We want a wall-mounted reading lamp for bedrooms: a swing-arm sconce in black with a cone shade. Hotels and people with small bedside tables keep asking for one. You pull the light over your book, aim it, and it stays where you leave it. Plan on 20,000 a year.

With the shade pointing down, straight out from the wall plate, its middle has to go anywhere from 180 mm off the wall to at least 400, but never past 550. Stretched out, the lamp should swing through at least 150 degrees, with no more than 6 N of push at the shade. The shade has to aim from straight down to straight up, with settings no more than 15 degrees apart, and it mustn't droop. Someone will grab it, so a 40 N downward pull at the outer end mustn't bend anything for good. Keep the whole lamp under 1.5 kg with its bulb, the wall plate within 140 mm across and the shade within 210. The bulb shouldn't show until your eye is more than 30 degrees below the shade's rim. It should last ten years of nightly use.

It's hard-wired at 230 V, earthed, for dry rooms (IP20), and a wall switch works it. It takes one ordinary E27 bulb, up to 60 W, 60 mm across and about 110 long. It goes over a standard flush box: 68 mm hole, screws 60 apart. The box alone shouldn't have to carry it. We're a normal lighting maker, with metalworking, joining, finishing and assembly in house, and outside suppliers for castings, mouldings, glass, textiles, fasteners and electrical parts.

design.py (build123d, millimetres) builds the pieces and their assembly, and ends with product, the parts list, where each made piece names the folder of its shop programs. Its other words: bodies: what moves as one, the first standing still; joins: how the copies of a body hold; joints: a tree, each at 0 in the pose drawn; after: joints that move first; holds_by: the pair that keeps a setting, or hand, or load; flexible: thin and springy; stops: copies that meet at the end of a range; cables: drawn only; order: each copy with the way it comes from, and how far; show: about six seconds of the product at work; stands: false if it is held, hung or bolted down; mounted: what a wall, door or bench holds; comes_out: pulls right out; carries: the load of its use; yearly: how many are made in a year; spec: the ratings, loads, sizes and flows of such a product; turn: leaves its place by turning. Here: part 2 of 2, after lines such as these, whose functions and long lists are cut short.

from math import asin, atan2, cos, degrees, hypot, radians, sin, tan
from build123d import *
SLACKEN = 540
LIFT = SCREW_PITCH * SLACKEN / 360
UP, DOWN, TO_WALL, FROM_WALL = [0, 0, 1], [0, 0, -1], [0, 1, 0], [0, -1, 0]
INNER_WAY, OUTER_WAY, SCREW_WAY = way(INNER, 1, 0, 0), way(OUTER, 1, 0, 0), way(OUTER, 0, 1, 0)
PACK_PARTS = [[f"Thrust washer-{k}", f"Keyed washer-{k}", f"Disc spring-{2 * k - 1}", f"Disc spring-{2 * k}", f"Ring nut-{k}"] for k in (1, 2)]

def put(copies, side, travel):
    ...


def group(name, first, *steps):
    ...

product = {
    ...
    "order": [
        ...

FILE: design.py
        # Each ring nut is set by its springs' travel: finger tight, then two fifths of a turn. Its swivel must then turn at 0.7 to 1.2 N m.
        group("lamp", "@inner arm",
              put("Thrust washer-1", UP, 25), put("@upper end", UP, 25), *[put(copy, UP, 15) for copy in PACK_PARTS[0][1:]],
              # Once the swivel has passed, its plug is pressed in (about 2 kN) while the hub's lower shoulder is still free to stand on a
              # ring anvil, 16 x 11. The force runs straight down the barrel, 40 MPa on the thrust washer, and none reaches the standoff.
              put("End plug-1", UP, 10),
              # The sleeved leads are drawn through the outer arm only. Their tail hangs from the pivot, straight down through the socket,
              # the pack and a hollow two-pronged key (12.5 x 8.5), which turns the nut round it.
              put("Thrust washer-2", UP, 15), put("@outer arm", UP, 20), *[put(copy, DOWN, 25) for copy in PACK_PARTS[1][1:]],
              # Only then a nylon line is fed from the open chamber through stub and inner arm, and hooked out of the hub's open end.
              # It draws the tail after it, and on through the loose lower end.
              put("Cable bush-2", DOWN, 20), put("@lower end", DOWN, 15), put("@plate", TO_WALL, 20),
              # the barrel lies in a V-block while the nuts are tightened
              put("Lock washer-1, Lock washer-2", TO_WALL, 30), put("Standoff nut-1, Standoff nut-2", TO_WALL, 30), put("Cable bush-1", TO_WALL, 30),
              # the arm's grip is pushed home on the sleeve's first mark
              put("Arm grip-1", OUTER_WAY, 15), put("Arm knuckle-1", OUTER_WAY, 15), put("Lock pin-1", UP, 10),
              # The slack is laid in its S under the boss as the halves close. The head must then tilt from stop to stop with no pull on the leads.
              put("@head", SCREW_WAY, 30), put("Wave washer-1", SCREW_WAY, 10), put("Thumb screw-1", SCREW_WAY, 25),
              # the elbow's plug goes in after the leads, with the spigot's closed end on a padded anvil
              put("End plug-2", DOWN, 10),
              put("Terminal block-1, Cord grip-1, Earth washer-1", TO_WALL, 30), put("Earth lug-1", TO_WALL, 30), put("Earth washer-2", TO_WALL, 30),
              put("Stud nut-1, Stud nut-2, Stud nut-3, Earth nut-1", TO_WALL, 30)),
        # on site
        {"put": ["Crossbar-1"]}, put("Box screw-1, Box screw-2", FROM_WALL, 30), put("Wall screw-1, Wall screw-2", FROM_WALL, 45),
        put("@lamp", FROM_WALL, 30), put("Side screw-1", [-1, 0, 0], 15), put("Side screw-2", [1, 0, 0], 15),
        put("Shade-1", DOWN, 30), put("Shade ring-1", DOWN, 190), put("Bulb-1", DOWN, 200),
    ],
    "show": [
        {"light": True, "seconds": 0.5},
        {"move": {"swing": -30, "elbow": 170}, "seconds": 1.8},
        {"move": {"clamp": SLACKEN}, "seconds": 0.7},
        {"move": {"tilt.slide": LIFT}, "seconds": 0.2},
        {"move": {"tilt.turn": -50}, "seconds": 1},
        {"move": {"tilt.slide": 0}, "seconds": 0.2},
        {"move": {"clamp": 0}, "seconds": 0.7},
        {"move": {"swing": -10, "elbow": 40}, "seconds": 1.4},
    ],
    # with its own, four times the lamp's weight, hung where that weight is
    "carries": [{"on": ["Arm knuckle-1"], "newtons": 18}, {"on": ["Elbow socket-1"], "newtons": 5}, {"on": ["Barrel hub-1"], "newtons": 18}],
    "stands": False,
    # The box screws go into the flush box and the wall screws into 6 mm plugs; the backplate's rim bears on the wall too
    "mounted": ["Crossbar-1", "Box screw-1", "Box screw-2", "Wall screw-1", "Wall screw-2"],
    "spec": {"volts": 230, "watts": 60, "ip": 20,  # the largest bulb that it takes
             "loads": [{"on": "Arm knuckle-1", "newtons": 40, "way": DOWN}],  # a hand pulls on the head
             "mates": [["Crossbar-1", "PCD 60"]]},  # the two slots
}
